We mould and assemble small plastic toys, and we want a folding camera drone with four rotors for first-time flyers.
It will be sold with our existing handset, a carrying case and a set of rotor guards.

1. We plan 300,000 a year. Our toolroom can look after two moulds with side-moving cores for this product, no more. Assembly is by hand, with screwdrivers.
2. Folded, with its rotor blades on, it fits a case pocket of 190 x 155 x 45 mm.
3. Ready to fly, without guards, it weighs no more than 160 g.
4. It hovers for 15 minutes on one charge.
5. With a half-charged battery and all four guards on (8 g together), it lifts at least 1.2 times its weight.
6. The guards go on and come off without tools.
7. The arms open and fold by hand, and stay open at full power.
8. One camera looks ahead. The user tilts it by hand from level to straight down, it stays where it is set, and it never touches the floor. A second camera looks down. Both send pictures to a phone over WiFi.
9. Our 2.4 GHz handset controls it out to 100 m in the open.
10. The battery comes out by hand, cannot go in upside down, and is safe loose in a pocket with keys. It charges from a 5 V, 1 A micro-USB lead within 3 hours.
11. If something blocks a rotor, all power to the rotors is cut within 0.5 s.
12. The user can change a broken blade with a small screwdriver, and can see which blade belongs on which corner.
13. It is flown in dry weather, indoors and out. It should survive a 1 m fall onto a hard floor, on any corner.

# The design

**What the weight asks of the rotors**

At the 160 g limit each rotor carries 0.39 N in a hover. The simplest drive puts a small blade straight on a motor shaft. For a 75 mm rotor the ideal hover power is 2.4 W, or 9.5 W for four. If about 35% of the battery's power reaches the air, that is 27 W. A 3.7 V, 1,800 mAh cell holds 6.7 Wh and would last under 15 minutes. A 115 mm rotor needs 1.5 W, so the craft draws about 18 W and the same cell lasts some 22 minutes. I take the large rotor.

**Six to one, because the motor is small**

An 8 x 23 mm coreless motor gives 1.1 mN m at 2 A. The large rotor needs about 4.0 mN m to hover, so it cannot sit on the motor shaft. A 10-tooth pinion and a 60-tooth gear of module 0.35 give 1.1 x 6 x 0.9 = 5.9 mN m. The motor runs at 58,000 rpm unloaded and would draw 7 A stalled. At 2 A it therefore turns at 58,000 x (1 - 2/7) = 41,400 rpm, and the rotor at 6,900. At an expected 142 g, hover takes an estimated 5,900 rpm. Torque rises with speed squared, so full speed needs 4.0 x 1.37 = 5.5 mN m, just inside the 5.9.

The 12.25 mm between axes puts the motor beside the rotor shaft. It hangs shaft down, bare in the pod, where the rotor's draught reaches it. The headed steel rotor shaft runs in two sintered bronze bushes, 13 mm over their outer faces. Lift pulls the gear's hub against the lower bush, so no clip is needed.

**Where the arms fold**

The rotors stand 144 mm apart across and 149 mm along. Hinges at the waist would need arms about 62 mm long, on hinges 78 mm apart. Folded end to end, two such arms with their pods take about 150 mm, so they collide. Stacked, two pods of 27 mm exceed the 45 mm height.

So fixed stubs carry the hinges out to 42.5 mm from the centreline, and only the last 36 mm folds, through 122 degrees. The hinges are then 107.7 mm apart, the two folded arms with their pods take 99.2 mm between them, and 8.5 mm is left.

Folding blades would pack smaller but add pivots to every rotor. One-piece blades, turned parallel at about 50 degrees, reach 168 mm across, so I keep them rigid.

**Holding an arm open**

The rotor's reaction, up to 5.9 mN m, pushes each arm toward folding. A tongue in the lower shell presses a ridge into notches under the hinge barrel. The ridge's flanks are 35 degrees, because folding pushes it toward the tongue's root and steep flanks could lock. I estimate 8 mN m of seating torque without friction. Lugs and slot ends in the stubs take the overtravel.

**One frame that sets the hinge axes**

The frame is a single ABS moulding with deck, stubs, hinge posts and battery rails. An upper shell covers the boards, and a lower shell closes the stubs and carries the detents. Walls are mostly 1 mm. Nearly everything opens up or down, including the camera's pivot seats, which lie in the seam between frame and lower shell. Only the battery lid needs a side core, for the gap under its latch.

Arms, pod covers, camera housing and battery case are ABS too. Elsewhere the plastic follows the duty: nylon pinion on acetal gear to run dry, polypropylene propellers that bend in a strike, and clear polycarbonate lamp lenses. The nose band is ABS, sprayed silver.

Propeller hubs and stubs carry matching dimples, one for a clockwise propeller and two for an anticlockwise one; the stub's dimples are on its underside. Each propeller slides onto a 3 mm hexagon and is held by one M1.4 screw. Notches in the pod rims take the guards.

**The camera over the floor**

Cups under the pods hold the belly 2.6 mm up. The camera's pivot is 8 mm above the floor and close behind the lens, so the box's farthest corner swings at 6.5 mm and clears by 1.5 mm. A 0.8 mm O-ring on each pin, squeezed into a 0.6 mm gap, holds the setting.

**A pack that is safe in a pocket**

The 30 x 60 x 9 mm cell and its charge board share a closed case. The live contacts lie inside a shrouded socket, and the bare blades are on the craft, dead once the pack is out. A bulkhead separates cell and board. Two ribs on the lid meet the bay's sill if the pack is upside down. A thumb latch hooks 0.8 mm behind the tail wall.

**Current and leads**

Full throttle draws 4 x 2 = 8 A, through a 10 A blade connector and a 15 A fuse. The flight board reads a shunt for each motor, holds it to 2 A, and stops all four after 0.3 s of stall.

Motor leads pass the hinge on the side toward which the arm folds, so folding slackens them. They end in keyed plugs. The front camera's flat cable has a hump of slack for the tilt. Motors, bushes, cell, camera modules, WiFi board, connectors and screws are bought.

**Building and mending it**

Each arm is built complete with motor, shaft and gear, then set on its post. The front camera is laid in its seat, and the lower shell, with the second camera and the WiFi board already in it, goes on with six screws. The flight board, plugs, nose band and upper shell follow from above, with two screws at the tail and two from below at the nose. Propellers and battery come last. To change an arm, take off both shells and unplug its motor, the WiFi board and the front camera's cable.

**Check against the brief**

1. Tooling: met, as one mould has a side core, of two allowed. Output isn't shown: for 1.2 million arms a year, cavities and assembly time must be worked out. Assembly with screwdrivers alone: missed. The craft closes with screws and plugs, but bushes, gears and pinions are pressed on, some small parts are glued or soldered, and the battery case is welded by ultrasound. Before release your line needs hand presses and gluing jigs, as each gear can be pressed on only once its shaft is in the arm. Suppliers must do the soldering and weld the battery cases. Whether you accept this is still open.
2. Folded size: met, at about 168 x 139 x 39.5 mm against 190 x 155 x 45 with the blades turned parallel.
3. Mass: to be tested. Adding up the pieces gives about 142 g, under 160.
4. Hover: to be tested. At about 4 A, 1.8 / 4 = 0.45 h, or 27 minutes to an empty cell.
5. Lift: to be tested. (6,900 / 5,900)² = 1.37 times the weight, or about 1.3 with guards. It falls further as the pack empties. The sum assumes 3.7 V at the motors; what a half-charged pack leaves there at 8 A must be worked out.
6. Guards: notches are provided, but the guards aren't in the model yet. Their clips must be drawn, then the fit tested by hand.
7. Arms: they fold by hand. Holding at full power is to be tested, with 8 against 5.9 mN m, and again after long storage, as the bent tongue creeps.
8. Cameras: range (stops at 0 and 90 degrees) and floor clearance (1.5 mm) are met; the O-rings' hold and the WiFi pictures are to be tested.
9. Range of 100 m: to be tested. The receiver has a 31 mm quarter-wave aerial; I still need your handset's protocol to match it.
10. Battery: keying is met, with 14.8 mm over the ribs against a 14 mm bay, and so is shrouding, with contacts 0.8 mm inside 1.6 mm slots. For removal, the latch's strain and thumb force have yet to be calculated. Charging should take a little over two hours, to be tested. 
11. Blocked rotor: designed for 0.3 s; to be tested once the firmware is written.
12. Blades: changing one is met, with one screw. The marks are only 0.9 mm across and 0.2 mm deep, so whether beginners see them is to be tested.
13. Dry use: no seals are needed, but grit can reach the gears through the open vents, so flights from sand and grass are to be tested. The 1 m fall: missed at worst. A 142 g craft brings 1.4 J, and a neck is estimated to yield at 30 N on its foot. Stopping within that force takes 1.4 / 30 = 47 mm, which the arm does not have. An arm can be replaced, but before release it needs a stronger neck in a tougher plastic and a soft bumper on each pod, proved by drops on every corner. Their weight will cost lift and hover time and may come to 12 g at most in all, since 1.2 times the weight allows 1.37 x 142 / 1.2 = 162 g with the 8 g of guards; the bumpers must also fit the 8.5 mm between the folded arms and the 5.5 mm of height left in the case pocket. The model still has the weaker ABS necks and no bumpers.

design.py (build123d, millimetres) builds the pieces and their assembly, and ends with product, the parts list, where each made piece names the folder of its shop programs. Its other words: bodies: what moves as one, the first standing still; joins: how the copies of a body hold; joints: a tree, each at 0 in the pose drawn; after: joints that move first; holds_by: the pair that keeps a setting, or hand, or load; stops: copies that meet at the end of a range; couples: gears, screws, belts and cables; followers: pushed along until they touch; cables: drawn only; order: each copy with the way it comes from, and how far; show: about six seconds of the product at work; comes_out: pulls right out; limbs: a latch, tab or flap that bends as part of its piece; yearly: how many are made in a year; spec: the ratings, loads, sizes and flows of such a product; drives: what moves each axis; tools: tool points with their payload; balances: it walks, flies, swims or balances. Part 1 of 2:

FILE: design.py
"""Folding camera quadcopter with four geared rotors. The nose points to -y; the craft's left is +x."""

import math
from functools import cache

from build123d import *


# ---- Skeleton
ROTOR_X, ROTOR_Y = 72, 74.5  # rotor axes from the middle
ARM_ANGLE = 35  # arms from the x axis
ARM = 36  # knuckle to rotor axis
FOLD = 122  # folds the craft to 114 x 137
ROTOR_ANGLE = 30  # blades from the x axis
HINGE_X = ROTOR_X - ARM * math.cos(math.radians(ARM_ANGLE))
HINGE_Y = ROTOR_Y - ARM * math.sin(math.radians(ARM_ANGLE))
CORNERS = {"front left": (1, -1), "front right": (-1, -1), "rear left": (1, 1), "rear right": (-1, 1)}
SIDES = (1, -1)

# ---- Mouldings
WALL, RIB = 1, 1.2  # a tall rib that stands free is thicker, so that it fills
DRAFT, RIB_DRAFT = 0.7, 0.6
SMALL_PILOT, SMALL_CLEAR, SMALL_BOSS = 1.1, 1.6, 3.2  # for 1.4 mm thread-forming screws
LARGE_PILOT, LARGE_CLEAR, LARGE_BOSS = 1.35, 1.9, 3.8  # for 1.7 mm thread-forming screws
CUP, CUP_BORE, CUP_FLOOR = 5.4, 3.5, 1.5  # sunk seat of a 1.7 mm screw
LEAD_IN, DEEP_PILOT = 0.3, 5.5
GLUE = 0.12  # play of a glued seat
SUNK_HEAD, SUNK_DEPTH, SUNK_LENGTH = 2.6, 0.6, 6  # countersunk 1.4 mm screw

# ---- Body
BELLY, SPLIT, DECK, SKY = 2.6, 8, 20, 35  # heights of the underside, the seam, the deck, and clear of the roof
NOSE_Y, NOSE_X, CHEEK_X, CHEEK_Y = -74, 13, 26, -62.5
WAIST_X, HIP_X, HIP_Y, TAIL_Y = 20.8, 24.5, 24, 53.5
PLAN = [(NOSE_X, NOSE_Y), (CHEEK_X, CHEEK_Y), (CHEEK_X, -45), (WAIST_X, -32), (WAIST_X, HIP_Y - 2), (HIP_X, HIP_Y + 0.5), (HIP_X, 45), (20, TAIL_Y)]
UPSTAND = 1.5  # wall at the foot of the frame's rim
DECK_FRONT = -50
RELIEF, LAMP_X0 = 0.45, 18  # the nose steps back between the camera's cheeks and the lamp housings
CHIN = [(NOSE_Y - 1, SPLIT - 0.3), (-66, BELLY)]  # the underside rises toward the nose
BELLY_DRAFT = 12
NOSE_POST = (16, -57.5)
NOSE_POST_FOOT = 13
HIP_POST, HIP_FOOT_D, HIP_FOOT_Z = (20.4, 27.5), 8, 1.2  # two screw cups stand out at the hips, and below the belly
EAR, EAR_D, EAR_FOOT, EAR_SEAT, EAR_TOP = (16.5, 51), 7.6, 22.8, 23.9, 25.3

# ---- Upper shell
ROOF, SHELL_LUG_FOOT = 1, 24
CROWN = 0.4  # camber across the spine
# y, height, half width of the spine, fall of the flank
SPINE = [(-84, 20.8, 13.2, 0.7), (-62, 27.2, 13.3, 0.7), (-40, 32, 13.5, 0.7), (-15, 33.2, 13.7, 0.7), (12, 31.2, 14, 0.6), (35, 28, 14.3, 0.48), (50, 25.2, 14.4, 0.2), (64, 23, 14.5, 0.1)]
# x of the shoulder's ridge and its rise over the spine, at the first rows
RIDGE = [(20.4, -0.1), (21.7, 0.7), (23.5, 0.7), (25, 0.3)]
SHOULDER_TIP, SHOULDER_BACK = (29.5, -34.5, 27), (0.6, 0.6, 0.5)  # corner, and the way the rear facet looks
ROOF_PLAN = [(NOSE_X + 0.1, NOSE_Y - 0.2), (CHEEK_X, CHEEK_Y - 0.4), (27, -58), SHOULDER_TIP[:2], (WAIST_X, -25.8), (WAIST_X, HIP_Y - 2), (HIP_X, HIP_Y + 0.5), (HIP_X, 45), (20, TAIL_Y)]
SEAM, SEAM_W, SEAM_DEPTH = [(13.1, -66.3), (21.7, -61.3), (28, -57.5)], 0.6, 0.2
SCOOP_X, SCOOP_Y, SCOOP_Z, SCOOP_FLOOR = 11.8, (-62.3, -57.3), 26.8, 1.2
NOSE_VENTS, NOSE_VENT_PITCH, NOSE_VENT_W, NOSE_VENT_Y = 11, 2.15, 1, (-57.8, -55)
TAIL_VENTS, TAIL_VENT_PITCH, TAIL_VENT_Y = 7, 2.8, (42, 47.5)
VENT, GRILLE_RIM = 1.1, 0.3  # each grille lies in a shallow recess
GILL_X, GILL_Y = (15.5, 21.3), (25.5, 30)
BUTTON_Y, BUTTON_D, BUTTON_NECK, BUTTON_ROOT, BUTTON_GAP = -41, 7.6, 3.6, -30, 0.6
BUTTON_RING = 4.6  # open ring and bar that the finger feels
PLUNGER_D, PLUNGER_GAP = 2, 0.3

# ---- Nose band and lamps
BAND, BAND_PROUD, BAND_END = 1.3, 0.1, -61.6
BAND_FOOT = [(NOSE_X, 17.2), (LAMP_X0, 16), (LAMP_X0 + 0.1, 12.8), (30, 12.8)]  # its lower edge, from the front
ARCH_W, ARCH_TOP = 4, 20.8
BAND_TAB_X, BAND_TAB_W = 6, 3.5
LAMP_X, LAMP_Z, LENS_D = 21.7, 17.6, 4
LENS_SEAT, LENS_LONG, LENS_DOME = -63.4, 1.9, 1.3
LED_D, LED_SEAT = 3, -58.6  # 3 mm lamp

# ---- Stubs and knuckles
STUB_R, STUB_LONG, STUB_FOOT, STUB_EDGE = 7.5, 32.5, 6.6, 0.8
POST_D, POST_PLAY, BARREL_R = CUP, 0.2, 5.3
BARREL_Z = (SPLIT + 0.3, DECK - WALL - 0.02)  # detent and lift hold the barrel up, so its play lies below
HINGE_SEAT = SPLIT + 0.3
TONGUE_X, TONGUE_Y, TONGUE_GAP, TONGUE_T = (-11, 2.3), (3.8, 9.3), 1, 1.9  # detent tongue beside each post, outward and toward the middle
TONGUE_RIB = (12.2, 1.8)  # length and height of the rib that ties the tongue's root to the belly
RIDGE_HIGH, RIDGE_TOP, RIDGE_FLANK, DETENT_PRELOAD, DETENT_LIFT = 1.2, 0.4, 35, 0.4, 4.7  # shallow flanks, as folding pushes the ridge toward the tongue's root
STOP_R, STOP_Z, STOP_LONG, STOP_PLAY = 4, 14.5, 3, 0.3  # the barrel's top steps in at the back, and the step meets a lug in the stub
CLIP_X, CLIP_Z = -12, 12.5  # fork in each stub that pinches the motor's leads
MARK_D, MARK_DEPTH, MARK_PITCH, MARK_AT = 0.9, 0.2, 1.5, (-3, -5)  # one dimple on propeller A and under its stubs, two for B

# ---- Arm and pod
NECK_W, NECK_Z = 8.8, (10.3, 17.3)
NECK_WALL, GUSSET = 1.7, 3  # the neck's walls sweep down into the pod
CHANNEL = NECK_W / 2 - NECK_WALL
POD_R, POD_BACK, POD_BACK_W, POD_Z, POD_EDGE = 12.6, 18.6, 13, (4.2, 21), 1
POD_X = ARM - POD_BACK
GUARD_NOTCHES, NOTCH_W, NOTCH_R, NOTCH_Z = (78, 127), 1.8, (10.3, 10.9), 18
NUB_W, NUB_OUT, NUB_Z, NUB_RIB_TOP = 2, 1, (2.6, 5), 13
FOOT_D = (7, 11)  # the craft stands on a cup under each pod: its sole and its root
PAD_TOP, TOWER_D = 23.4, 6.4
CAP_D, CAP_TOP, CAP_SLOT_Z, CAP_SLOTS = 10.3, 31.6, 26.5, 6
TOWER_FOOT, WEB_Y, WEB_FOOT, BRACE_FOOT = 10.5, 1.7, 8.6, 15
COVER_SCREW, COVER_PILOT_Z = (24, 6.1), (6.2, 18)
LUG_X, LUG_BOSS, LUG_FOOT, STRIP_END = 15, 3, 7.6, 9.5
POD_VENTS, POD_VENT_D, POD_VENT_R = 5, 2.6, 8
LEAD_SLOT = 2.8
CELL_LEAD_D, LEAD_D, WIRE_D, RIBBON_T = 1.4, 0.8, 0.6, 0.15  # AWG 20 cell leads, AWG 26 motor leads, AWG 30 signal wires

# ---- Drive
MODULE, PINION_TEETH, GEAR_TEETH, SHIFT, BACKLASH = 0.35, 10, 60, 0.4, 0.08
RATIO = GEAR_TEETH / PINION_TEETH
MOTOR_X = ARM - MODULE * (PINION_TEETH + GEAR_TEETH) / 2
MOTOR_D, MOTOR_LONG, MOTOR_FACE, MOTOR_SHAFT_D, MOTOR_SHAFT = 8, 23, 7.6, 1, 3  # coreless motor
RIB_GRIP, MOTOR_POST, MOTOR_PLAY = 0.09, (MOTOR_X - 1.5, 3), 0.2
GRIP = 0.02  # interference in plastic, round a bush or under a knurl's raised teeth
PINION_WIDE, GEAR_WIDE, GEAR_Z, GEAR_HUB_D = 2.7, 1.6, 5.2, 4
GEAR_HOLES, GEAR_HOLE_D, GEAR_HOLE_R, GEAR_RIM_R, GEAR_RECESS = 6, 3.6, 5.8, 8.8, 0.35
BUSH_BORE, BUSH_D, BUSH_LONG, END_FLOAT = 2, 4, 3, 0.15  # sintered bush 2 x 4 x 3
BUSH_Z = (TOWER_FOOT - 0.1, PAD_TOP - BUSH_LONG)
SHAFT_D, GEAR_SEAT_D, SHAFT_HEX, HEX_PLAY, SHAFT_TOP = 1.96, 1.8, 3, 0.06, 28
ROTOR_SCREW, ROTOR_PITCH, ROTOR_THREAD, ROTOR_HOLE = 1.4, 0.3, 2.6, 3.2  # M1.4

# ---- Propeller
STALK_D, HUB_D, HUB_Z, HUB_HOLE = 5.6, 7.4, (36, 39), 2.9
HUB_RING = (HUB_HOLE + HUB_D - 1) / 4  # middle of the flat round the hole
# radius, chord, pitch angle, leading edge ahead of the blade's axis and under the hub's top, thickness
BLADE = [(2.2, 4.6, 12, 2.3, 0.9, 1.5), (7, 9.6, 20, 3.6, 0.6, 1.3), (13, 16.2, 21, 5, 0.4, 1.15), (19, 19.4, 20, 6, 0.4, 1.05), (28, 18.4, 20, 6.2, 0.4, 1), (40, 14.6, 19, 5.4, 0.3, 0.95), (50, 11.4, 17, 4.4, 0, 0.9), (55, 8.8, 16, 3.5, -0.1, 0.85), (57.5, 4.6, 16, 1.5, 0.4, 0.8)]
CAMBER = 0.04
BLADE_EDGE, BLADE_NOSE = 0.75, 0.1  # blunt enough to fill

# ---- Cameras
TILT_Y, TILT = -70, 90  # the pivot lies in the seam, close behind the lens, so that the box clears the ground at every tilt
CAMERA_W, CAMERA_Z, CAMERA_FRONT, CAMERA_BACK = 15, (-5.1, 3.5), -4.5, 2.4  # about the pivot
LENS_RING = 6.2
PIN_D, PIN_PLAY, PIN_END, CAMERA_WALL = 3, 0.2, 10, 1.1
RING_CORD = 0.8  # an O-ring on each pin rubs on the recess and keeps the tilt
BAY_X, BAY_BACK, BAY_TOP, BAY_WALL = 8.1, -63.5, 14, 1.9  # recess of the camera
CAMERA_STOP_TOP = SPLIT - 3.4
SENSOR, SENSOR_HIGH, OPTIC_D, OPTIC_LONG = 6, 2.2, 4.4, 2.8  # camera module
MODULE_Y = CAMERA_FRONT + OPTIC_LONG - 0.3
RIBBON_W = 5
RIBBON_HUMP = 10  # the front ribbon's slack stands so high over the pivot
DOWN_Y, DOWN_Z = -44, 5.7  # downward camera
VIDEO_W, VIDEO_Y, VIDEO_Z, VIDEO_T, VIDEO_SCREW = 24, (-54, -32), 11, 0.8, (9.5, -36)
RIBBON_SOCKET = (8, 3.5, 1.2)
VIDEO_AERIAL, VIDEO_AERIAL_RUN, VIDEO_AERIAL_TURN = (-10.8, -52.6), 18, 175  # it points into the nose
BELLY_VENTS, BELLY_VENT_PITCH, BELLY_VENT_X = 4, 3, (6.5, 16)
BAY_WINDOW_W, BAY_WINDOWS = 22, [(-8, 5), (9, 22), (26, 39)]  # they lighten the belly and air the pack

# ---- Flight board
BOARD_W, BOARD_Y, BOARD_Z, BOARD_T = 34, (-47, 5), 21, 0.8
BOARD_TOP = BOARD_Z + BOARD_T
BOARD_SCREWS = [(x * 13.4, y) for x in SIDES for y in (-27, -15)]
MOTOR_SOCKET_X, SIGNAL_SOCKET_X = 13.3, 5.8
# pins, pitch, hole, width, depth before and behind the pins, height
PH = (2, 2, 0.75, 5.9, 6.25, 1.35, 4.8)  # JST PH, side entry
PICO = (4, 1.25, 0.5, 6.75, 4.45, 1.05, 3.4)  # Molex PicoBlade, side entry
PLUG_OUT = 1.5
BLADE_PITCH, POWER_Y, POWER_HOLE = 5, -29.5, 1.6  # blade connector
POWER_PLUG, POCKET_PLAY, POCKET_FOOT = (10, 5.6), 0.1, 13  # its housing stands in a pocket of the frame
BARO, BARO_HIGH, FOAM, FOAM_HIGH = (5.8, -23), 1, 6, 3
SWITCH_HIGH, SWITCH_BODY, SWITCH_TRAVEL = 2.5, 1.9, 0.25
AERIAL, AERIAL_D, AERIAL_LONG, AERIAL_RISE = (-0.5, 3.3), 0.6, 31, 2.4  # a quarter wave at 2.4 GHz

# ---- Battery pack
PACK_W, PACK_Y, PACK_Z, PACK_PLAY, PACK_LEAD_IN = 33.6, (-25.5, 59.5), (3.8, 17.4), 0.2, 0.7
TRAY_WALL = 1.15
GRIP_RIBS = [(55.4, 0.6), (58.5, 1.2)]  # y and height of the finger ribs on its flanks, behind the tail
KEY_Y, KEY_HIGH = -22, 1.2  # rib on the lid
CELL, CELL_Y = (30, 60, 9), -4  # pouch cell 903060
BULKHEAD, CELL_SLOT = 1.2, (3.3, 6.7)  # wall between cell and charge board, and the slot for the cell's leads
CHARGER_W, CHARGER_Y, CHARGER_Z, CHARGER_T = 30.8, (-24.1, -6), 12, 1
CHARGER_PEGS, PEG_D = [(-6.5, -22), (12.5, -9)], 1.8
CHARGER_POSTS, LID_PINS, CHARGE_LAMP = [(6.5, -22), (-12.5, -9)], [(14.3, -19), (-14.3, -8.2)], (-11.5, -10.6)
CELL_PADS, CELL_HOLE = [(12.5, -21.5), (12.5, -16.5)], 1.2
THERMISTOR, THERMISTOR_Y = (3.6, 6, 0.7), CELL_Y + 12  # film sensor under the cell, in line with the slot
THERMISTOR_PADS, THERMISTOR_HOLE = [(9.6, -9.1), (9.6, -7.6)], 0.6
USB_Y, USB_W = -16.6, 8.2  # USB micro-B
PACK_SOCKET, BLADE_OUT, BLADE_T, BLADE_HIGH = (9, 5, 3), 5.5, 0.8, 1.6
LATCH_Y, LATCH_W, LATCH_GAP, LATCH_TOP = (40, 61.5), 11, (1.4, 2.1), 20.9  # thumb latch over the lid: root and tip
BARB_Y, BARB_LONG, BARB_HIGH, LATCH_PLAY, LATCH_LIFT = 51.8, 4, 1, 0.2, 6
GUIDE_Y, LOWER_GUIDE_Y, RAIL_X = (-18, 8, 47), (-8, 16), 8


# ======== Sketches and features that the pieces share


def both_sides(points):
    return [*points, *[(-x, y) for x, y in reversed(points)]]


def inset(points, gap):
    """The corners of an anticlockwise outline, moved inward by gap."""
    moved = []
    for before, here, after in zip(points[-1:] + points[:-1], points, points[1:] + points[:1]):
        a, b = (Vector(here) - Vector(before)).normalized(), (Vector(after) - Vector(here)).normalized()
        way = Vector(-a.Y - b.Y, a.X + b.X) * (gap / (1 + a.dot(b)))
        moved.append((here[0] + way.X, here[1] + way.Y))
    return moved


def outline(points, radius=0):
    area = sum(a[0] * b[1] - a[1] * b[0] for a, b in zip(points, points[1:] + points[:1]))
    with BuildSketch() as sketch:
        Polygon(*(points if area > 0 else points[::-1]), align=None)
        if radius:
            fillet(sketch.vertices(), radius)
    return sketch.sketch


def rect(x0, x1, y0, y1, radius=0):
    return outline([(x0, y0), (x1, y0), (x1, y1), (x0, y1)], radius)


def bar(width, y0, y1, radius=0):
    """A rectangle that is centred on x = 0."""
    return rect(-width / 2, width / 2, y0, y1, radius)


def discs(places, d):
    with BuildSketch() as sketch:
        with Locations(*places):
            Circle(d / 2)
    return sketch.sketch


def disc(x, y, d):
    return discs([(x, y)], d)


def pair(place):
    return [(side * place[0], place[1]) for side in SIDES]


def row(count, pitch):
    return [(k - (count - 1) / 2) * pitch for k in range(count)]


def prism(sketch, start, end, draft=0, mode=Mode.ADD, on=Plane.XY):
    """Extrudes a sketch from one level to another; it narrows on its way by the draft."""
    return extrude(on.offset(start) * sketch, abs(end - start), dir=on.z_dir * math.copysign(1, end - start), taper=draft, mode=mode)


def cut(sketch, start, end, draft=0, on=Plane.XY):
    return prism(sketch, start, end, draft, Mode.SUBTRACT, on)


def along_y(sketch, start, end, draft=0, mode=Mode.ADD):
    """The same for a sketch in x and z."""
    return prism(sketch, -start, -end, draft, mode, Plane.XZ)


def along_x(sketch, start, end, draft=0, mode=Mode.ADD):
    """The same for a sketch in y and z."""
    return prism(sketch, start, end, draft, mode, Plane.YZ)


def turned(profile, x=0, y=0, mode=Mode.ADD):
    """Revolves (radius, z) points about an upright axis."""
    return revolve(Pos(x, y) * (Plane.XZ * outline(profile)), Axis((x, y, 0), (0, 0, 1)), mode=mode)


def pilot(x, y, mouth, end, d, mode=Mode.SUBTRACT, draft=RIB_DRAFT):
    """A cored hole with a lead-in at its mouth; a deep one has draft, and its size halfway down."""
    lead, deep = math.copysign(LEAD_IN, end - mouth), abs(end - mouth)
    taper = lean(deep / 2, draft) * (deep > DEEP_PILOT)
    return turned([(0, mouth), (d / 2 + taper + abs(lead), mouth), (d / 2 + taper, mouth + lead), (d / 2 - taper, end), (0, end)], x, y, mode)


def lean(height, draft):
    return height * math.tan(math.radians(draft))


def knuckle(corner):
    """The place of an arm: the origin on its hinge, x along it."""
    sx, sy = CORNERS[corner]
    return Location((sx * HINGE_X, sy * HINGE_Y, 0), (0, 0, sy * (ARM_ANGLE if sx > 0 else 180 - ARM_ANGLE)))


def hand(corner):
    """1 where the arm folds anticlockwise and its rotor turns clockwise, seen from above."""
    sx, sy = CORNERS[corner]
    return -sx * sy


def marks(clockwise):
    """The dimples by which a propeller is matched to its corner."""
    return discs([(x, 0) for x in row(1 if clockwise else 2, MARK_PITCH)], MARK_D)


def stub(radius, length=STUB_LONG):
    with BuildSketch() as sketch:
        with BuildLine():
            Polyline((0, radius), (-length, radius), (-length, -radius), (0, -radius))
            ThreePointArc((0, -radius), (radius, 0), (0, radius))
        make_face()
    return sketch.sketch


# ======== The skin of the body


@cache
def roof(wall):
    """All that lies under the upper shell's outside (wall 0) or under its inside."""
    with BuildPart() as shoulders:
        for (y, z, half, _), (ridge, rise) in zip(SPINE, RIDGE):
            section = [(9, 0), (ridge + 12, 0), (ridge + 12, z + rise - 12.3), (ridge + 0.4, z + rise - 0.7), (ridge - 1.2, z + rise), (half, z - 0.9), (9, z - 3)]
            with BuildSketch(Plane.XZ.offset(-y)):
                Polygon(*inset(section, wall), align=None)
        loft()
        split(bisect_by=Plane(SHOULDER_TIP, z_dir=SHOULDER_BACK).offset(-wall), keep=Keep.BOTTOM)
        mirror(about=Plane.YZ)
    with BuildPart() as spine:
        for y, z, half, fall in SPINE:
            section = inset(both_sides([(31.5, -2), (31.5, z - CROWN - fall * (31.5 - half)), (half, z - CROWN)]), wall)
            with BuildSketch(Plane.XZ.offset(-y)):
                with BuildLine():
                    Polyline(*section[3:], *section[:3])
                    ThreePointArc(section[2], (0, z - wall), section[3])
                make_face()
        loft()
        add(shoulders.part)
    return spine.part


@cache
def under_roof():
    """The room under the upper shell, on which the frame's rim and the nose band end."""
    with BuildPart() as room:
        add(roof(ROOF))
        cut(discs(pair(EAR), EAR_D), EAR_FOOT, SKY)
    return room.part


def band_face(gap=0):
    """The nose band from the front, up to well over the roof."""
    foot = [(x - gap * (x > NOSE_X), z) for x, z in BAND_FOOT]
    return outline(both_sides([*foot, (foot[-1][0], SKY)]))


def arch(gap=0):
    radius = ARCH_W / 2 - gap
    return Pos(0, ARCH_TOP - ARCH_W / 2) * Rot(0, 0, 90) * stub(radius, 5)


def relief(side):
    """The strip by which the nose steps back beside the camera."""
    slope = (CHEEK_Y - NOSE_Y) / (CHEEK_X - NOSE_X)
    deep, y = RELIEF * math.hypot(1, slope), NOSE_Y + slope * (LAMP_X0 - NOSE_X)
    return outline([(side * x, y) for x, y in [(NOSE_X - 1, NOSE_Y - 1), (LAMP_X0 + 1, y - 2), (LAMP_X0, y + deep), (NOSE_X - 0.6, NOSE_Y + deep - 0.6 * slope)]])


# ======== Upper shell


@cache
def upper_shell_room():
    with BuildPart() as room:
        add(under_roof())
        cut(bar(2 * (SCOOP_X + ROOF), SCOOP_Y[0] - ROOF, NOSE_VENT_Y[1] + ROOF, 1), SCOOP_Z - SCOOP_FLOOR, SKY, -3)
        # posts for the two screws from below
        cut(discs(pair(NOSE_POST), LARGE_BOSS), NOSE_POST_FOOT, SKY, -RIB_DRAFT)
        for x, y in pair(NOSE_POST):
            pilot(x, y, NOSE_POST_FOOT, NOSE_POST_FOOT + 7, LARGE_PILOT, Mode.ADD)
        # lugs that locate the shell in the frame's rim
        for side in SIDES:
            for y in LOWER_GUIDE_Y:
                cut(rect(side * (WAIST_X - UPSTAND - 1.8), side * (WAIST_X - UPSTAND), y - WALL / 2, y + WALL / 2), SHELL_LUG_FOOT, SKY, -RIB_DRAFT)
        # the button's plunger stands clear of the switch
        cut(disc(0, BUTTON_Y, PLUNGER_D), BOARD_TOP + SWITCH_HIGH + PLUNGER_GAP, SKY, -1)
    return room.part


@cache
def upper_shell_blank():
    with BuildSketch() as plan:
        add(outline(both_sides(ROOF_PLAN), 0.8))
        add(discs(pair(EAR), EAR_D + 0.6))
    with BuildPart() as blank:
        add(roof(0))
        prism(discs(pair(EAR), EAR_D - 0.8), DECK - 1, EAR_TOP)
        prism(plan.sketch, SPLIT, SKY, 0, Mode.INTERSECT)
    return blank.part


@cache
def upper_shell_openings():
    """Scoop, vents, gills, the slit round the power button, the shallow recesses and the screw seats."""
    with BuildSketch() as button:
        for grow, mode in ((BUTTON_GAP, Mode.ADD), (0, Mode.SUBTRACT)):
            add(disc(0, BUTTON_Y, BUTTON_D + 2 * grow), mode=mode)
            add(bar(BUTTON_NECK + 2 * grow, BUTTON_Y, BUTTON_ROOT + BUTTON_GAP - grow), mode=mode)
    with BuildSketch() as recesses:
        with Locations((0, BUTTON_Y)):
            Circle(BUTTON_RING / 2)
            Circle(BUTTON_RING / 2 - SEAM_W, mode=Mode.SUBTRACT)
        add(bar(3 * SEAM_W, BUTTON_Y, BUTTON_Y + BUTTON_RING), mode=Mode.SUBTRACT)
        add(bar(SEAM_W, BUTTON_Y, BUTTON_Y + BUTTON_RING / 2 + SEAM_W / 2))
        line = both_sides(SEAM[::-1])
        add(outline(line + [(x, y + SEAM_W) for x, y in line[::-1]]))
        add(bar(2 * SCOOP_X, NOSE_VENT_Y[0], NOSE_VENT_Y[1] + GRILLE_RIM))
        add(bar(TAIL_VENTS * TAIL_VENT_PITCH, TAIL_VENT_Y[0] - GRILLE_RIM, TAIL_VENT_Y[1] + GRILLE_RIM, 0.6))
    with BuildPart() as seam:
        prism(recesses.sketch, DECK, SKY)
        add(roof(SEAM_DEPTH), mode=Mode.SUBTRACT)
    with BuildPart() as openings:
        prism(bar(2 * SCOOP_X, *SCOOP_Y, 0.5), SCOOP_Z, SKY, -3)
        for x in row(NOSE_VENTS, NOSE_VENT_PITCH):
            prism(Pos(x, 0) * bar(NOSE_VENT_W, *NOSE_VENT_Y), DECK, SKY)
        for x in row(TAIL_VENTS, TAIL_VENT_PITCH):
            prism(Pos(x, 0) * bar(VENT + 0.4, *TAIL_VENT_Y, 0.4), DECK, SKY)
        for side in SIDES:
            for y in GILL_Y:
                prism(rect(side * GILL_X[0], side * GILL_X[1], y - VENT / 2, y + VENT / 2, 0.4), DECK, SKY)
        prism(button.sketch, SCOOP_Z, SKY)
        prism(discs(pair(EAR), SMALL_CLEAR), DECK, SKY)
        prism(discs(pair(EAR), 3), EAR_SEAT, SKY)
        add(seam.part)
    return openings.part


def make_upper_shell():
    with BuildPart() as shell:
        add(upper_shell_blank())
        add(upper_shell_room(), mode=Mode.SUBTRACT)
        add(upper_shell_openings(), mode=Mode.SUBTRACT)
    return shell.part


# ======== Frame


def swing(corner):
    """The slot in a stub's wall; its two ends stop the neck, open and folded."""
    half, turn = NECK_W / 2, math.radians(FOLD)
    far = lambda reach: (reach * math.cos(turn) - half * math.sin(turn), reach * math.sin(turn) + half * math.cos(turn))
    points = [(0, -half), (10, -half), (10, 11), far(15), far(0)]
    return knuckle(corner) * outline([(x, hand(corner) * y) for x, y in points])


def fold_stop(corner):
    """A rib that backs the end of the slot, where the folded neck lies against it."""
    side = hand(corner)
    return knuckle(corner) * Rot(0, 0, side * FOLD) * rect(7, 11.8, side * (NECK_W / 2 + 0.05), side * (NECK_W / 2 + RIB)) & knuckle(corner) * stub(STUB_R - 0.5)


def open_stop(corner):
    """A lug in the angle of the stub's roof and side wall; it takes the hand's push along that wall when the arm is open."""
    side = -hand(corner)
    return knuckle(corner) * rect(-STOP_LONG, 0, side * (STOP_R + STOP_PLAY), side * (STUB_R - 0.7))


@cache
def frame_room():
    """All that is hollow under the deck."""
    with BuildPart() as room:
        prism(outline(inset(both_sides(PLAN), WALL), 0.5) & bar(60, DECK_FRONT - 0.5, 60), SPLIT, DECK - WALL, DRAFT)
        for corner in CORNERS:
            prism(knuckle(corner) * stub(STUB_R - WALL), SPLIT, DECK - WALL, DRAFT)
            prism(swing(corner), SPLIT, NECK_Z[1] + 0.3, DRAFT)
        prism(bar(PACK_W + 2 * PACK_PLAY + 0.2, TAIL_Y - 4, TAIL_Y + 3), SPLIT, PACK_Z[1] + PACK_PLAY, RIB_DRAFT)
        lintel = PACK_Z[1] + PACK_PLAY  # its edge leads the pack in
        along_x(outline([(TAIL_Y - 0.9, lintel), (TAIL_Y, lintel), (TAIL_Y, lintel + PACK_LEAD_IN)]), -PACK_W / 2, PACK_W / 2)
        prism(bar(LATCH_W + 1.6, TAIL_Y - 4, TAIL_Y + 3), PACK_Z[1], LATCH_TOP + LATCH_PLAY, RIB_DRAFT)  # the latch catches behind this notch's lintel
        prism(bar(2 * BAY_X + 0.1, NOSE_Y - 2, BAY_BACK, 0.6), SPLIT, BAY_TOP, 1)
        prism(bar(RIBBON_W + 2, BAY_BACK - 1, BAY_BACK + 2), SPLIT, BAY_TOP - 1, 1)
        along_x(disc(TILT_Y, SPLIT, PIN_D + PIN_PLAY), -PIN_END - 0.3, PIN_END + 0.3)
    return room.part


def make_frame():
    ceiling, guide = DECK - WALL, PACK_W / 2 + PACK_PLAY
    with BuildPart() as well:  # over the deck, and the whole nose
        prism(outline(inset(both_sides(PLAN), UPSTAND), 0.5), SPLIT, SKY, -RIB_DRAFT)
        cut(bar(60, DECK_FRONT, 60), SPLIT, DECK, DRAFT)
        cut(bar(2 * (BAY_X + BAY_WALL), NOSE_Y - 2, TILT_Y + 3), SPLIT, BAY_TOP + WALL, 1)
        cut(bar(2 * (BAY_X + WALL) + 0.3, NOSE_Y - 2, BAY_BACK + WALL + 0.1, 1), SPLIT, BAY_TOP + WALL, 1)
        for x, y in pair(EAR):
            cut(disc(x, y, SMALL_BOSS + 0.4) + rect(x - 1, x + 1, y, TAIL_Y), DECK, EAR_FOOT + 1)
        cut(discs(BOARD_SCREWS, SMALL_BOSS + 0.4), DECK, BOARD_Z)
        cut(discs(pair((BOARD_W / 2 - 0.2, BUTTON_Y)), 2), DECK, BOARD_Z)  # pads take the finger's push on the switch
    with BuildPart() as stub_body:
        prism(stub(STUB_R), SPLIT, DECK, DRAFT)
        chamfer(stub_body.edges().group_by(Axis.Z)[-1], STUB_EDGE)
    with BuildPart() as rebate:  # for the nose band, less the key that stands in its arch
        along_y(band_face(0.1), NOSE_Y - 2, BAND_END + 0.05)
        along_y(arch(0.1), NOSE_Y + 0.6, NOSE_Y + 3, mode=Mode.SUBTRACT)
    with BuildPart() as frame:
        prism(outline(both_sides(PLAN), 1), SPLIT, SKY, DRAFT)
        add(under_roof(), mode=Mode.INTERSECT)
        with Locations(*map(knuckle, CORNERS)):
            add(stub_body.part)
        add(well.part, mode=Mode.SUBTRACT)
        add(frame_room(), mode=Mode.SUBTRACT)
        add(rebate.part, mode=Mode.SUBTRACT)
        for side in SIDES:
            cut(relief(side), SPLIT, DECK, -DRAFT)
        # hinge posts, stops, lead clips and the bosses for the lower shell
        for corner in CORNERS:
            x, y, _ = knuckle(corner).position
            prism(disc(x, y, POST_D), HINGE_SEAT + CUP_FLOOR, ceiling, -RIB_DRAFT)
            pilot(x, y, HINGE_SEAT + CUP_FLOOR, ceiling, LARGE_PILOT)
            prism(fold_stop(corner), SPLIT + 1, ceiling, -RIB_DRAFT)
            prism(open_stop(corner), STOP_Z, ceiling, -RIB_DRAFT)
            for side in SIDES:
                prism(knuckle(corner) * outline([(CLIP_X + x, side * y) for x, y in [(-0.5, LEAD_D), (0.5, LEAD_D), (0.5, LEAD_D + 1.6), (-0.5, LEAD_D + 1.6)]]), CLIP_Z, ceiling, -RIB_DRAFT)
        for x, y in pair(HIP_POST):
            prism(disc(x, y, LARGE_BOSS), SPLIT, ceiling, -RIB_DRAFT)
            prism(rect(x, math.copysign(HIP_X - 0.6, x), y - WALL / 2, y + WALL / 2), SPLIT + 1, ceiling, -RIB_DRAFT)
            pilot(x, y, SPLIT, SPLIT + 7, LARGE_PILOT)
        # guides, rails and the end stop of the battery bay
        for side in SIDES:
            for y in GUIDE_Y:
                wall_x = WAIST_X - 0.6 if y < HIP_Y else HIP_X - 2
                prism(outline([(side * x, y + dy) for x, dy in [(guide + 0.1, -WALL / 2), (wall_x, -WALL / 2), (wall_x, WALL / 2), (guide + 0.5, WALL / 2), (guide + 0.1, 0.1)]]), SPLIT + 2, ceiling, -RIB_DRAFT)
            prism(Pos(side * RAIL_X, 0) * bar(WALL, PACK_Y[0] - 0.5, TAIL_Y - 0.6), PACK_Z[1] + PACK_PLAY, ceiling)
            prism(rect(side * (BLADE_PITCH / 2 + 1.2), side * (WAIST_X - 0.6), PACK_Y[0] - WALL - 0.1, PACK_Y[0] - 0.1), SPLIT + 4, ceiling, -RIB_DRAFT)
        # the pocket takes the pack's push and pull off the solder pins of the battery plug
        wide, long = (size + 2 * POCKET_PLAY for size in POWER_PLUG)
        pocket = bar(wide, POWER_Y - long / 2, POWER_Y + long / 2)
        prism(bar(wide + 2 * WALL, POWER_Y - long / 2 - WALL, PACK_Y[0] - 0.5) - bar(wide + 0.1, POWER_Y - long / 2 - 0.05, PACK_Y[0]), POCKET_FOOT, ceiling, -RIB_DRAFT)
        prism(discs(BOARD_SCREWS, SMALL_BOSS + 0.4), PACK_Z[1] + PACK_PLAY + 0.2, ceiling)
        for x, y in BOARD_SCREWS:
            pilot(x, y, BOARD_Z, SPLIT + 8, SMALL_PILOT)
        # rib that stops the camera when it is level
        prism(bar(ARCH_W, TILT_Y - 3.8, TILT_Y - 2.8), SPLIT + CAMERA_Z[1] - lean(2.8, 1), BAY_TOP, -1)
        for x, y in pair(EAR):
            pilot(x, y, EAR_FOOT, ceiling - 0.5, SMALL_PILOT)
        # windows in the deck: socket pins, battery plug, rear motor leads, air
        cut(bar(31, BOARD_Y[0] + 1, POWER_Y - 5, 2), ceiling, DECK)
        cut(pocket, ceiling, DECK, -20)
        cut(bar(BLADE_PITCH + 2.4, POWER_Y, PACK_Y[0] + 2), ceiling, DECK)
        for y0, y1 in ((PACK_Y[0] + 1, -12), (-9, 21), (24, TAIL_Y - UPSTAND - 0.1)):
            cut(bar(2 * RAIL_X - 3, y0, y1, 1), ceiling, DECK)
        for side in SIDES:
            for y0, y1 in ((-12, 6.5), (9.5, 28)):
                cut(rect(side * (RAIL_X + 1.5), side * (guide - 0.5), y0, y1, 2), ceiling, DECK)
            cut(rect(side * (RAIL_X + 1.5), side * 22.2, 31, 43, 2), ceiling, DECK)
    return frame.part


# ======== Lower shell


def chin(wall=0, ahead=0):
    """All that lies under the sloping chin."""
    (y0, z0), (y1, z1) = CHIN
    lift = wall * math.hypot(1, (z0 - z1) / (y1 - y0))
    return outline([(y0 - ahead, z0 + lift), (y0 - ahead - 3, z0 + lift), (y0 - ahead - 3, -2), (y1 - ahead + 2, -2), (y1 - ahead + 2, z1 + lift - 2 * (z0 - z1) / (y1 - y0))])


def cups():
    """Place and seat height of each sunk screw in the lower shell."""
    hinges = [(*tuple(knuckle(corner).position)[:2], HINGE_SEAT) for corner in CORNERS]
    return hinges + [(x, y, SPLIT - CUP_FLOOR) for x, y in pair(HIP_POST)] + [(x, y, NOSE_POST_FOOT - CUP_FLOOR) for x, y in pair(NOSE_POST)]


def beside_post(corner, x0, x1, y0, y1):
    """A rectangle measured from a hinge: x outward, y toward the middle of the craft."""
    sx, sy = CORNERS[corner]
    return rect(sx * (HINGE_X + x0), sx * (HINGE_X + x1), sy * (HINGE_Y - y0), sy * (HINGE_Y - y1))


def slit_ends(corner):
    """Both slits end round, so that the tongue's root has no notch."""
    (sx, sy), (inner, outer) = CORNERS[corner], TONGUE_Y
    return discs([(sx * (HINGE_X + TONGUE_X[0]), sy * (HINGE_Y - y)) for y in (inner - TONGUE_GAP / 2, outer + TONGUE_GAP / 2)], TONGUE_GAP)


def tongue_rib(corner):
    middle = sum(TONGUE_Y) / 2
    return beside_post(corner, TONGUE_X[0] - TONGUE_RIB[0], TONGUE_X[0], middle + 0.3, middle + 0.3 + RIB)


def ridge(drop=0, crest=0):
    """The section of a detent's ridge. Its notch is the same wedge, lower by the preload and clear of the crest."""
    half = lambda down: RIDGE_TOP / 2 + down / math.tan(math.radians(RIDGE_FLANK))
    return outline(both_sides([(half(RIDGE_HIGH), SPLIT - drop), (half(-crest), SPLIT + RIDGE_HIGH - drop + crest)]))


@cache
def lower_shell_room():
    with BuildPart() as room:
        prism(outline(inset(both_sides(PLAN), WALL + 0.05)), SPLIT, BELLY + WALL, BELLY_DRAFT)
        along_x(chin(WALL), -30, 30, mode=Mode.SUBTRACT)
        for corner in CORNERS:
            cut(tongue_rib(corner), SPLIT, 0, -RIB_DRAFT)
        cut(bar(2 * (BAY_X + BAY_WALL), NOSE_Y - 2, TILT_Y + 3), SPLIT, 0, -1)
        cut(bar(2 * (BAY_X + WALL) + 0.2, NOSE_Y - 2, BAY_BACK + WALL + 0.1, 1), SPLIT, 0, -1)
        prism(bar(PACK_W + 2 * PACK_PLAY + 0.2, TAIL_Y - 4, TAIL_Y + 3), SPLIT, BELLY + WALL, 1)
        # the sill leads the pack in
        along_x(outline([(TAIL_Y - 2.2, BELLY + WALL), (TAIL_Y, BELLY + WALL - PACK_LEAD_IN), (TAIL_Y, BELLY + WALL)]), -PACK_W / 2 - PACK_PLAY, PACK_W / 2 + PACK_PLAY)
        along_x(disc(TILT_Y, SPLIT, PIN_D + PIN_PLAY), -PIN_END - 0.3, PIN_END + 0.3)
    return room.part


def camera_stop():
    return bar(2 * WALL, TILT_Y - CAMERA_Z[0] - lean(SPLIT - CAMERA_STOP_TOP, 1), BAY_BACK + 0.5)


@cache
def lower_shell_seats():
    """The counterbores of its screws."""
    with BuildPart() as seats:
        for x, y, seat in cups():
            prism(disc(x, y, CUP_BORE), seat, 0, -RIB_DRAFT)
    return seats.part


def make_lower_shell():
    floor, guide = BELLY + WALL, PACK_W / 2 + PACK_PLAY
    (root, tip), (inner, outer) = TONGUE_X, TONGUE_Y
    with BuildPart() as under_chin:
        along_x(chin(), -30, 30)
        cut(bar(2 * (NOSE_X - 0.6), NOSE_Y - 5, BAY_BACK), -2, SPLIT + 2, -1)
        along_x(chin(ahead=1.2), -NOSE_X, NOSE_X)
    with BuildPart() as shell:
        prism(outline(both_sides(PLAN), 1.5), SPLIT, BELLY, BELLY_DRAFT)
        chamfer(shell.edges().group_by(Axis.Z)[0], 0.3)
        add(under_chin.part, mode=Mode.SUBTRACT)
        prism(discs(pair(HIP_POST), HIP_FOOT_D), SPLIT, HIP_FOOT_Z, 2)
        chamfer(shell.edges().group_by(Axis.Z)[0], 0.6)
        # a plate closes each stub, and its tongue presses a ridge into the notches of the barrel
        for corner in CORNERS:
            prism(knuckle(corner) * stub(STUB_R), SPLIT, STUB_FOOT, 10)
            tongue = beside_post(corner, root, tip, inner, outer)
            prism((beside_post(corner, root - 11, tip, inner, outer) + beside_post(corner, root - 11, root, -2, outer + 3) + beside_post(corner, root, -CUP / 2, -2, inner)) & knuckle(corner) * stub(STUB_R - 0.5), STUB_FOOT, SPLIT - TONGUE_T)
            slit = beside_post(corner, root, tip + TONGUE_GAP, inner - TONGUE_GAP, outer + TONGUE_GAP) + beside_post(corner, -4, tip + TONGUE_GAP, outer, 14)
            cut(slit - tongue + slit_ends(corner), SPLIT, SPLIT - TONGUE_T)
            prism(tongue_rib(corner), SPLIT, SPLIT + TONGUE_RIB[1], RIB_DRAFT)
            cut(knuckle(corner) * Pos(MARK_AT[0], hand(corner) * MARK_AT[1]) * marks(hand(corner) > 0), STUB_FOOT, STUB_FOOT + MARK_DEPTH)
            prism(ridge(), inner + 0.2, BARREL_R + 0.2, on=Plane(knuckle(corner) * Rot(0, 0, hand(corner) * FOLD) * Plane.YZ.location))
        add(lower_shell_room(), mode=Mode.SUBTRACT)
        cut(bar(2 * BAY_X, NOSE_Y - 2, BAY_BACK, 0.6), SPLIT, 0, -1)
        # screw cups
        for x, y, seat in cups():
            prism(disc(x, y, CUP), seat + CUP_FLOOR, SPLIT if seat == HINGE_SEAT else floor - 0.2, -RIB_DRAFT)
            cut(disc(x, y, LARGE_CLEAR), seat, seat + CUP_FLOOR)
        add(lower_shell_seats(), mode=Mode.SUBTRACT)
        # battery guides, whose tips locate the shell in the frame
        for side in SIDES:
            for y in LOWER_GUIDE_Y:
                along_y(outline([(side * x, z) for x, z in [(guide, floor - 0.2), (WAIST_X - 1.6, floor - 0.2), (WAIST_X - 0.6, SPLIT), (WAIST_X - WALL - 0.1, SPLIT), (WAIST_X - WALL - 0.2, SPLIT + 1), (WAIST_X - WALL - 0.6, SPLIT + 1.4), (guide + 0.1, SPLIT + 1.4)]]), y - RIB / 2, y + RIB / 2)
        for y0, y1 in BAY_WINDOWS:
            cut(bar(BAY_WINDOW_W, y0, y1, 3), BELLY, floor)
        # a rib stops the camera when it looks straight down
        prism(camera_stop(), BELLY, CAMERA_STOP_TOP)
        # seat of the downward camera, posts of the video board, and its vents
        prism(disc(0, DOWN_Y, OPTIC_D + 2.2), floor, DOWN_Z)
        cut(disc(0, DOWN_Y, OPTIC_D + GLUE), BELLY, DOWN_Z)
        turned([(0, BELLY), (OPTIC_D / 2 + 0.8, BELLY), (OPTIC_D / 2, BELLY + 0.5), (0, BELLY + 0.5)], 0, DOWN_Y, Mode.SUBTRACT)
        prism(discs(pair(VIDEO_SCREW), SMALL_BOSS), VIDEO_Z, floor, -RIB_DRAFT)
        prism(discs(pair((VIDEO_SCREW[0], VIDEO_Y[0] + 1.5)), 1.8), VIDEO_Z, floor, -RIB_DRAFT)
        for x, y in pair(VIDEO_SCREW):
            pilot(x, y, VIDEO_Z, floor + 0.5, SMALL_PILOT)
        for side in SIDES:
            for y in row(BELLY_VENTS, BELLY_VENT_PITCH):
                cut(rect(side * BELLY_VENT_X[0], side * BELLY_VENT_X[1], DOWN_Y + y - 0.7, DOWN_Y + y + 0.7, 0.5), BELLY, floor)
    return shell.part


# ======== Nose band and lamps


def nose_line(back):
    """The plan of the nose, so far behind the frame's face, out to the band's ends."""
    corners = inset(both_sides([*PLAN[:2], (CHEEK_X + 13, CHEEK_Y + 11.5), (CHEEK_X + 13, 0)]), back)
    return outline([corners[k] for k in (0, 2, 3, 4, 5, 7)])


def lamp_bore(side):
    """The lamp's seat from behind, and the dished socket of its lens from the front."""
    led, lens = (LED_D + GLUE) / 2, (LENS_D + GLUE) / 2
    profile = [(0, LED_SEAT), (led, LED_SEAT), (led, LED_SEAT - 2.9), (led - 0.2, LENS_SEAT), (lens, LENS_SEAT), (lens, LENS_SEAT - LENS_LONG), (lens + 1.2, LENS_SEAT - 7), (0, LENS_SEAT - 7)]
    revolve(Pos(side * LAMP_X, 0, LAMP_Z) * outline(profile), Axis((side * LAMP_X, 0, LAMP_Z), (0, 1, 0)), mode=Mode.SUBTRACT)


def make_nose_band():
    foot = BAND_FOOT[0][1]
    with BuildPart() as band:
        prism(nose_line(-BAND_PROUD) - nose_line(BAND - BAND_PROUD), SPLIT, SKY)
        along_y(discs(pair((LAMP_X, LAMP_Z)), LENS_D + 2 * WALL), LENS_SEAT + WALL, NOSE_Y, -1.5)
        prism(nose_line(-BAND_PROUD) & bar(2 * CHEEK_X - 0.2, NOSE_Y - 1, BAND_END), SPLIT, SKY, mode=Mode.INTERSECT)
        along_y(band_face(), NOSE_Y - 1, BAND_END, mode=Mode.INTERSECT)
        add(roof(ROOF), mode=Mode.INTERSECT)
        along_y(arch(), NOSE_Y - 1, NOSE_Y + 3, mode=Mode.SUBTRACT)
        # lamp holders, and tabs that hook behind the frame's wall
        along_y(discs(pair((LAMP_X, LAMP_Z)), LED_D + 2 * WALL), LED_SEAT, LENS_SEAT + WALL, -1)
        for side in SIDES:
            lamp_bore(side)
            hook = [(NOSE_Y + 1, foot + 1.6), (NOSE_Y + 1, foot), (NOSE_Y + UPSTAND, foot), (NOSE_Y + UPSTAND, foot - 1.6), (NOSE_Y + UPSTAND + 0.4, foot - 2), (NOSE_Y + UPSTAND + 1.1, foot - 2), (NOSE_Y + UPSTAND + 1.1, foot + 1.6)]
            along_x(outline(hook), side * BAND_TAB_X - BAND_TAB_W / 2, side * BAND_TAB_X + BAND_TAB_W / 2)
    return band.part


def make_lamp_lens():
    with BuildPart() as lens:
        with BuildSketch(Plane.XZ):
            with BuildLine():
                Polyline((0, LENS_LONG + LENS_DOME), (0, 0), (LENS_D / 2 - 0.3, 0), (LENS_D / 2, 0.3), (LENS_D / 2, LENS_LONG))
                TangentArc((0, LENS_LONG + LENS_DOME), (LENS_D / 2, LENS_LONG), tangent=(1, 0))
            make_face()
        revolve(axis=Axis.Z)
    return lens.part


def make_lamp():
    with BuildPart() as lamp:
        prism(disc(0, 0, LED_D + 0.8), 0, 1)
        prism(disc(0, 0, LED_D), 1, 5.2)
        fillet(lamp.edges().sort_by(Axis.Z)[-1], LED_D / 2 - 0.1)
        for side in SIDES:
            prism(Pos(side * 1.25, 0) * bar(0.5, -0.25, 0.25), 0, -2)
    return lamp.part


# ======== Arm, pod and cover


def pod(gap=0):
    """The pod's plan: a drum round the rotor, drawn out round the motor."""
    half, radius = POD_BACK_W / 2, POD_R - gap
    angle = math.atan2(half, POD_BACK) + math.acos(POD_R / math.hypot(POD_BACK, half))
    touch = (ARM - radius * math.cos(angle), radius * math.sin(angle))
    corner = (POD_X + gap, touch[1] - (touch[0] - POD_X - gap) / math.tan(angle))
    with BuildSketch() as sketch:
        with BuildLine():
            Polyline(touch, corner, (corner[0], -corner[1]), (touch[0], -touch[1]))
            ThreePointArc((touch[0], -touch[1]), (ARM + radius, 0), touch)
        make_face()
        fillet(sketch.vertices().group_by(Axis.X)[0], max(1.6 - gap, 0.6))
    return sketch.sketch


def cover_screws():
    return [(COVER_SCREW[0], side * COVER_SCREW[1]) for side in SIDES]

@cache
def arm_room():
    """All that is hollow in the pod and the neck."""
    foot, ceiling, motor_top = POD_Z[0], POD_Z[1] - WALL, MOTOR_FACE + MOTOR_LONG
    bore, seat, tower = MOTOR_D / 2 + 0.05, (MOTOR_D - RIB_GRIP) / 2, TOWER_D / 2
    # The motor lies bare in the pod's draught. Two webs from the tower set the mesh, and two ribs in line with the neck's walls press it against them; all four run on into the cap.
    with BuildPart() as webs:
        for side in SIDES:
            prism(rect(MOTOR_X + 3.4, ARM - 1.2, side * WEB_Y, side * (WEB_Y + WALL)), WEB_FOOT, motor_top, -RIB_DRAFT)
            prism(rect(POD_X + 0.5, MOTOR_X - 2.5, side * (CHANNEL + 0.1), side * (CHANNEL + 1.3)), WEB_FOOT, motor_top, -RIB_DRAFT)
        cut(rect(ARM - 5, ARM, -tower, tower), foot, TOWER_FOOT)
        turned([(0, foot), (seat + 0.4, foot), (seat + 0.4, WEB_FOOT), (seat, WEB_FOOT + 0.7), (seat, motor_top), (0, motor_top)], MOTOR_X, mode=Mode.SUBTRACT)
    with BuildPart() as room:
        prism(pod(WALL), foot, ceiling, DRAFT)
        turned([(0, ceiling), (bore + lean(motor_top - 0.7 - ceiling, DRAFT), ceiling), (bore, motor_top - 0.7), (bore - 0.7, motor_top), (0, motor_top)], MOTOR_X)
        for x, y in cover_screws():
            turned([(0, foot + 0.5), (SMALL_BOSS / 2, foot + 0.5), (SMALL_BOSS / 2 + lean(ceiling - foot, DRAFT), ceiling), (0, ceiling)], x, y, Mode.SUBTRACT)
            cut(rect(x - 1.4, x + 0.5, y, 2 * y), foot + 0.5, ceiling, -RIB_DRAFT)
        add(webs.part, mode=Mode.SUBTRACT)
        cut(disc(ARM, 0, TOWER_D), TOWER_FOOT, ceiling, -RIB_DRAFT)
        cut(rect(ARM + tower - 0.5, ARM + POD_R, -WALL / 2, WALL / 2), BRACE_FOOT, ceiling, -RIB_DRAFT)
        prism(rect(MOTOR_X + CAP_D / 2 + 0.1, ARM - tower - 0.3, 0.2 - WEB_Y, WEB_Y - 0.2), ceiling, PAD_TOP - WALL, RIB_DRAFT)
        # bush seat and the pilot holes of the cover; the gear and the shaft's head keep the bushes on their shoulders
        pilot(ARM, 0, TOWER_FOOT, BUSH_Z[0] + BUSH_LONG, BUSH_D - GRIP, Mode.ADD)
        prism(disc(ARM, 0, BUSH_BORE + 0.8), BUSH_Z[0] + BUSH_LONG, BUSH_Z[1], RIB_DRAFT)
        for x, y in cover_screws():
            prism(disc(x, y, SMALL_CLEAR + 0.2), foot, COVER_PILOT_Z[0], 1)
            pilot(x, y, *COVER_PILOT_Z, SMALL_PILOT - 0.1, Mode.ADD, 1)
        # The leads hang in a slot that is open from the cap's end down to the neck's channel, and are held beside the boss of the third screw.
        prism(rect(BARREL_R + 0.1, POD_X + 2, -CHANNEL, CHANNEL, 0.8), NECK_Z[0], NECK_Z[1] - WALL, RIB_DRAFT)
        prism(rect(MOTOR_X - CAP_D / 2 - 0.25, MOTOR_X - 3, -LEAD_SLOT / 2, LEAD_SLOT / 2), NECK_Z[0], motor_top, RIB_DRAFT)
        prism(rect(POD_X - GUSSET - 1, POD_X + 1.8, -CHANNEL - lean(NECK_Z[0] - foot, RIB_DRAFT), CHANNEL + lean(NECK_Z[0] - foot, RIB_DRAFT)), foot, NECK_Z[0], RIB_DRAFT)
        cut(disc(LUG_X, 0, LUG_BOSS), NECK_Z[0], NECK_Z[1], -RIB_DRAFT)
        pilot(LUG_X, 0, NECK_Z[0], NECK_Z[1] - WALL, SMALL_PILOT + 0.05, Mode.ADD)
    return room.part


@cache
def arm_openings():
    """Slots of the motor cap, the groove for the leads, notches for the guard, the upper bush seat, the hinge bore and the barrel's step."""
    with BuildPart() as openings:
        for k in range(1, CAP_SLOTS):
            prism(Pos(MOTOR_X, 0) * Rot(0, 0, 180 + k * 360 / CAP_SLOTS) * rect(2.4, CAP_D, -VENT / 2, VENT / 2), CAP_SLOT_Z, CAP_TOP + 1, -1)
        prism(rect(MOTOR_X - CAP_D / 2 - 0.5, MOTOR_X - 1.4, -LEAD_SLOT / 2, LEAD_SLOT / 2), CAP_SLOT_Z, CAP_TOP + 1, -1)
        for angle, reach in zip(GUARD_NOTCHES, NOTCH_R):
            for side in SIDES:
                prism(Pos(ARM, 0) * Rot(0, 0, side * angle) * rect(reach, POD_R + 2, -NOTCH_W / 2, NOTCH_W / 2), NOTCH_Z, POD_Z[1] + 1, -1)
        pilot(ARM, 0, PAD_TOP, BUSH_Z[1], BUSH_D - GRIP, Mode.ADD)
        bore, (low, high) = (POST_D + POST_PLAY) / 2, BARREL_Z
        top = bore + lean(high - low, RIB_DRAFT)
        turned([(0, low), (bore, low), (top, high - 0.4), (top + 0.4, high), (0, high)])
        prism(rect(-STUB_R, 0, -STUB_R, STUB_R) - disc(0, 0, 2 * STOP_R), STOP_Z - STOP_PLAY, high, -RIB_DRAFT)
    return openings.part


def make_arm():
    foot, top = POD_Z
    with BuildSketch() as pad:
        add(disc(ARM, 0, TOWER_D))
        add(outline([(MOTOR_X + 1, -4.6), (ARM + 0.4, -TOWER_D / 2 + 0.15), (ARM + 0.4, TOWER_D / 2 - 0.15), (MOTOR_X + 1, 4.6)]))
    with BuildSketch() as gusset:
        with BuildLine():
            start, end = (POD_X + 0.2 - GUSSET, NECK_Z[0]), (POD_X + 0.2, NECK_Z[0] - GUSSET)
            RadiusArc(start, end, GUSSET + 0.3)
            Polyline(end, (POD_X + 0.6, end[1]), (POD_X + 0.6, start[1]), start)
        make_face()
    with BuildPart() as arm:
        prism(pod(), foot, top, DRAFT)
        chamfer(arm.edges().group_by(Axis.Z)[-1], POD_EDGE)
        turned([(0, top - 1), (CAP_D / 2, top - 1), (CAP_D / 2 - 0.12, CAP_TOP - 1.2), (CAP_D / 2 - 1.3, CAP_TOP), (0, CAP_TOP)], MOTOR_X)
        prism(pad.sketch, top, PAD_TOP, 3)
        along_x(outline(both_sides([(NECK_W / 2, NECK_Z[0]), (NECK_W / 2 - lean(6.5, DRAFT), NECK_Z[1] - 0.5), (NECK_W / 2 - 0.6, NECK_Z[1])])), 0, POD_X + 0.6)
        prism(disc(0, 0, 2 * BARREL_R), NECK_Z[0], BARREL_Z[1], RIB_DRAFT)
        prism(disc(0, 0, 2 * BARREL_R), NECK_Z[0], BARREL_Z[0])
        along_y(gusset.sketch, -NECK_W / 2, NECK_W / 2)
        # nub at the tip, with the rib that runs up from it
        tip, (low, high) = ARM + POD_R, NUB_Z
        along_y(outline([(tip - 0.8, foot), (tip - 0.6, low), (tip + NUB_OUT - 0.4, low), (tip + NUB_OUT, foot), (tip + NUB_OUT - 0.2, high), (tip + 0.3, high + 0.8), (tip - 0.3, NUB_RIB_TOP), (tip - 0.8, NUB_RIB_TOP)]), -NUB_W / 2, NUB_W / 2)
        add(arm_room(), mode=Mode.SUBTRACT)
        add(arm_openings(), mode=Mode.SUBTRACT)
        # detent notches under the barrel: folded, and open on either side
        for angle in (0, FOLD, -FOLD):
            cut(ridge(DETENT_PRELOAD, 0.1), POST_D / 2 + 0.8, BARREL_R + 0.5, on=Plane.YZ.rotated((0, 0, angle)))
    return arm.part


def countersink(x, y, seat, mode=Mode.SUBTRACT):
    return turned([(0, seat), (SUNK_HEAD / 2, seat), (SUNK_HEAD / 2, seat + 0.1), (SMALL_CLEAR / 2, seat + SUNK_DEPTH), (SMALL_CLEAR / 2, seat + 1.5), (0, seat + 1.5)], x, y, mode)


def foot_hollow():
    sole, root = FOOT_D
    return [(0, WALL), (sole / 2 - 0.6, WALL), (root / 2 - 0.6, POD_Z[0]), (0, POD_Z[0])]


def make_pod_cover():
    """It closes the pod and the neck from below and carries the foot."""
    top, neck = POD_Z[0], NECK_Z[0]
    half, (sole, root) = CHANNEL - 0.1, FOOT_D
    with BuildPart() as cover:
        prism(pod(0.2), top, top - WALL, 15)
        cut(rect(ARM + POD_R - 0.9, ARM + POD_R + 1, -NUB_W / 2 - 0.1, NUB_W / 2 + 0.1), top, top - WALL)
        turned([(0, 0), (sole / 2, 0), (root / 2, top - WALL), (0, top - WALL)], ARM)
        turned(foot_hollow(), ARM, mode=Mode.SUBTRACT)
        # riser, strip under the neck, and the lug of its screw
        along_y(outline([(POD_X + 0.3, top - 0.5), (POD_X + 1.4, top - 0.5), (POD_X + 1.25, neck), (STRIP_END, neck), (STRIP_END, neck - WALL), (POD_X + 0.2, neck - WALL)]), -half, half)
        prism(Pos(LUG_X, 0) * Rot(0, 0, 180) * stub(half - 0.05, POD_X + 0.8 - LUG_X), neck - WALL, LUG_FOOT, 1)
        cut(disc(LUG_X, 0, SUNK_HEAD + 0.4), neck - 1.5, LUG_FOOT, -1)
        countersink(LUG_X, 0, neck - 1.5)
        # posts under the motor's face, pads for two screws, and a lip that locates the cover in the drum
        prism(discs([(MOTOR_POST[0], side * MOTOR_POST[1]) for side in SIDES], 1.5), top, MOTOR_FACE - MOTOR_PLAY, 1)
        prism(discs(cover_screws(), SMALL_BOSS - 0.2), top, top + 0.5)
        for x, y in cover_screws():
            countersink(x, y, top - WALL)
        prism((pod(WALL + 0.1) - pod(2 * WALL + 0.1)) & rect(ARM - 6, ARM + POD_R, -POD_R, POD_R), top, top + 0.5)
        with Locations((ARM, 0, top)):
            with PolarLocations(POD_VENT_R, POD_VENTS, -72):
                Cylinder(POD_VENT_D / 2, 2 * WALL, mode=Mode.SUBTRACT)
    return cover.part


# ======== Drive


def teeth(count, shift, addendum):
    """Involute teeth of 20 degrees, the first along +x."""
    pressure, pitch_r = math.radians(20), MODULE * count / 2
    base, root, tip = pitch_r * math.cos(pressure), pitch_r + MODULE * (shift - 1.35), pitch_r + MODULE * (shift + addendum)
    involute = lambda angle: math.tan(angle) - angle
    thick = MODULE * (math.pi / 2 + 2 * shift * math.tan(pressure)) - BACKLASH / 2
    half = lambda r: thick / (2 * pitch_r) + involute(pressure) - involute(math.acos(min(base / r, 1)))
    start = max(root, base)
    radii = [start + (tip - start) * k / 4 for k in range(5)]
    with BuildSketch() as sketch:
        with BuildLine():
            for k in range(count):
                at = lambda r, angle: (r * math.cos(angle + k * math.tau / count), r * math.sin(angle + k * math.tau / count))
                for side in SIDES:
                    Spline(*[at(r, side * half(r)) for r in radii])
                    if root < base:
                        Line(at(root, side * half(base)), at(base, side * half(base)))
                Line(at(tip, -half(tip)), at(tip, half(tip)))
                ThreePointArc(at(root, half(start)), at(root - 0.03, math.pi / count), at(root, math.tau / count - half(start)))
        make_face()
    return sketch.sketch


def make_pinion():
    """Pressed onto the knurl of the motor's shaft."""
    with BuildPart() as pinion:
        prism(teeth(PINION_TEETH, SHIFT, 0.9), 0, PINION_WIDE)
        pilot(0, 0, PINION_WIDE, 0, MOTOR_SHAFT_D - GRIP)
    return pinion.part


def make_spur_gear():
    """Pressed on flush with the shaft's end; its hub takes the lift against the lower bush."""
    hub = BUSH_Z[0] - END_FLOAT - GEAR_Z
    with BuildPart() as gear:
        prism(teeth(GEAR_TEETH, -SHIFT, 1), 0, GEAR_WIDE)
        for face, floor in ((0, GEAR_RECESS), (GEAR_WIDE, GEAR_WIDE - GEAR_RECESS)):
            turned([(GEAR_HUB_D / 2, face), (GEAR_RIM_R, face), (GEAR_RIM_R - 0.2, floor), (GEAR_HUB_D / 2 + 0.2, floor)], mode=Mode.SUBTRACT)
        prism(disc(0, 0, GEAR_HUB_D), GEAR_WIDE, hub, 1)
        with PolarLocations(GEAR_HOLE_R, GEAR_HOLES):
            Hole(GEAR_HOLE_D / 2)
        pilot(0, 0, hub, 0, GEAR_SEAT_D - GRIP)
    return gear.part


def hexagon(flats):
    with BuildSketch() as sketch:
        RegularPolygon(flats / 2, 6, major_radius=False)
    return sketch.sketch


def shaft_profile(journal=SHAFT_D):
    """From the gear's knurled seat at the lower end up to the head, which is round here."""
    step, neck, top = (z - GEAR_Z for z in (BUSH_Z[0] - END_FLOAT, PAD_TOP + END_FLOAT, SHAFT_TOP))
    corner = SHAFT_HEX / math.sqrt(3) + 0.02
    return [(0, 0), (GEAR_SEAT_D / 2 - 0.15, 0), (GEAR_SEAT_D / 2, 0.3), (GEAR_SEAT_D / 2, step - 0.2), (journal / 2, step + 0.1), (journal / 2, neck), (SHAFT_HEX / 2, neck), (corner, neck + 0.2), (corner, top - 0.4), (SHAFT_HEX / 2 - 0.1, top), (0, top)]
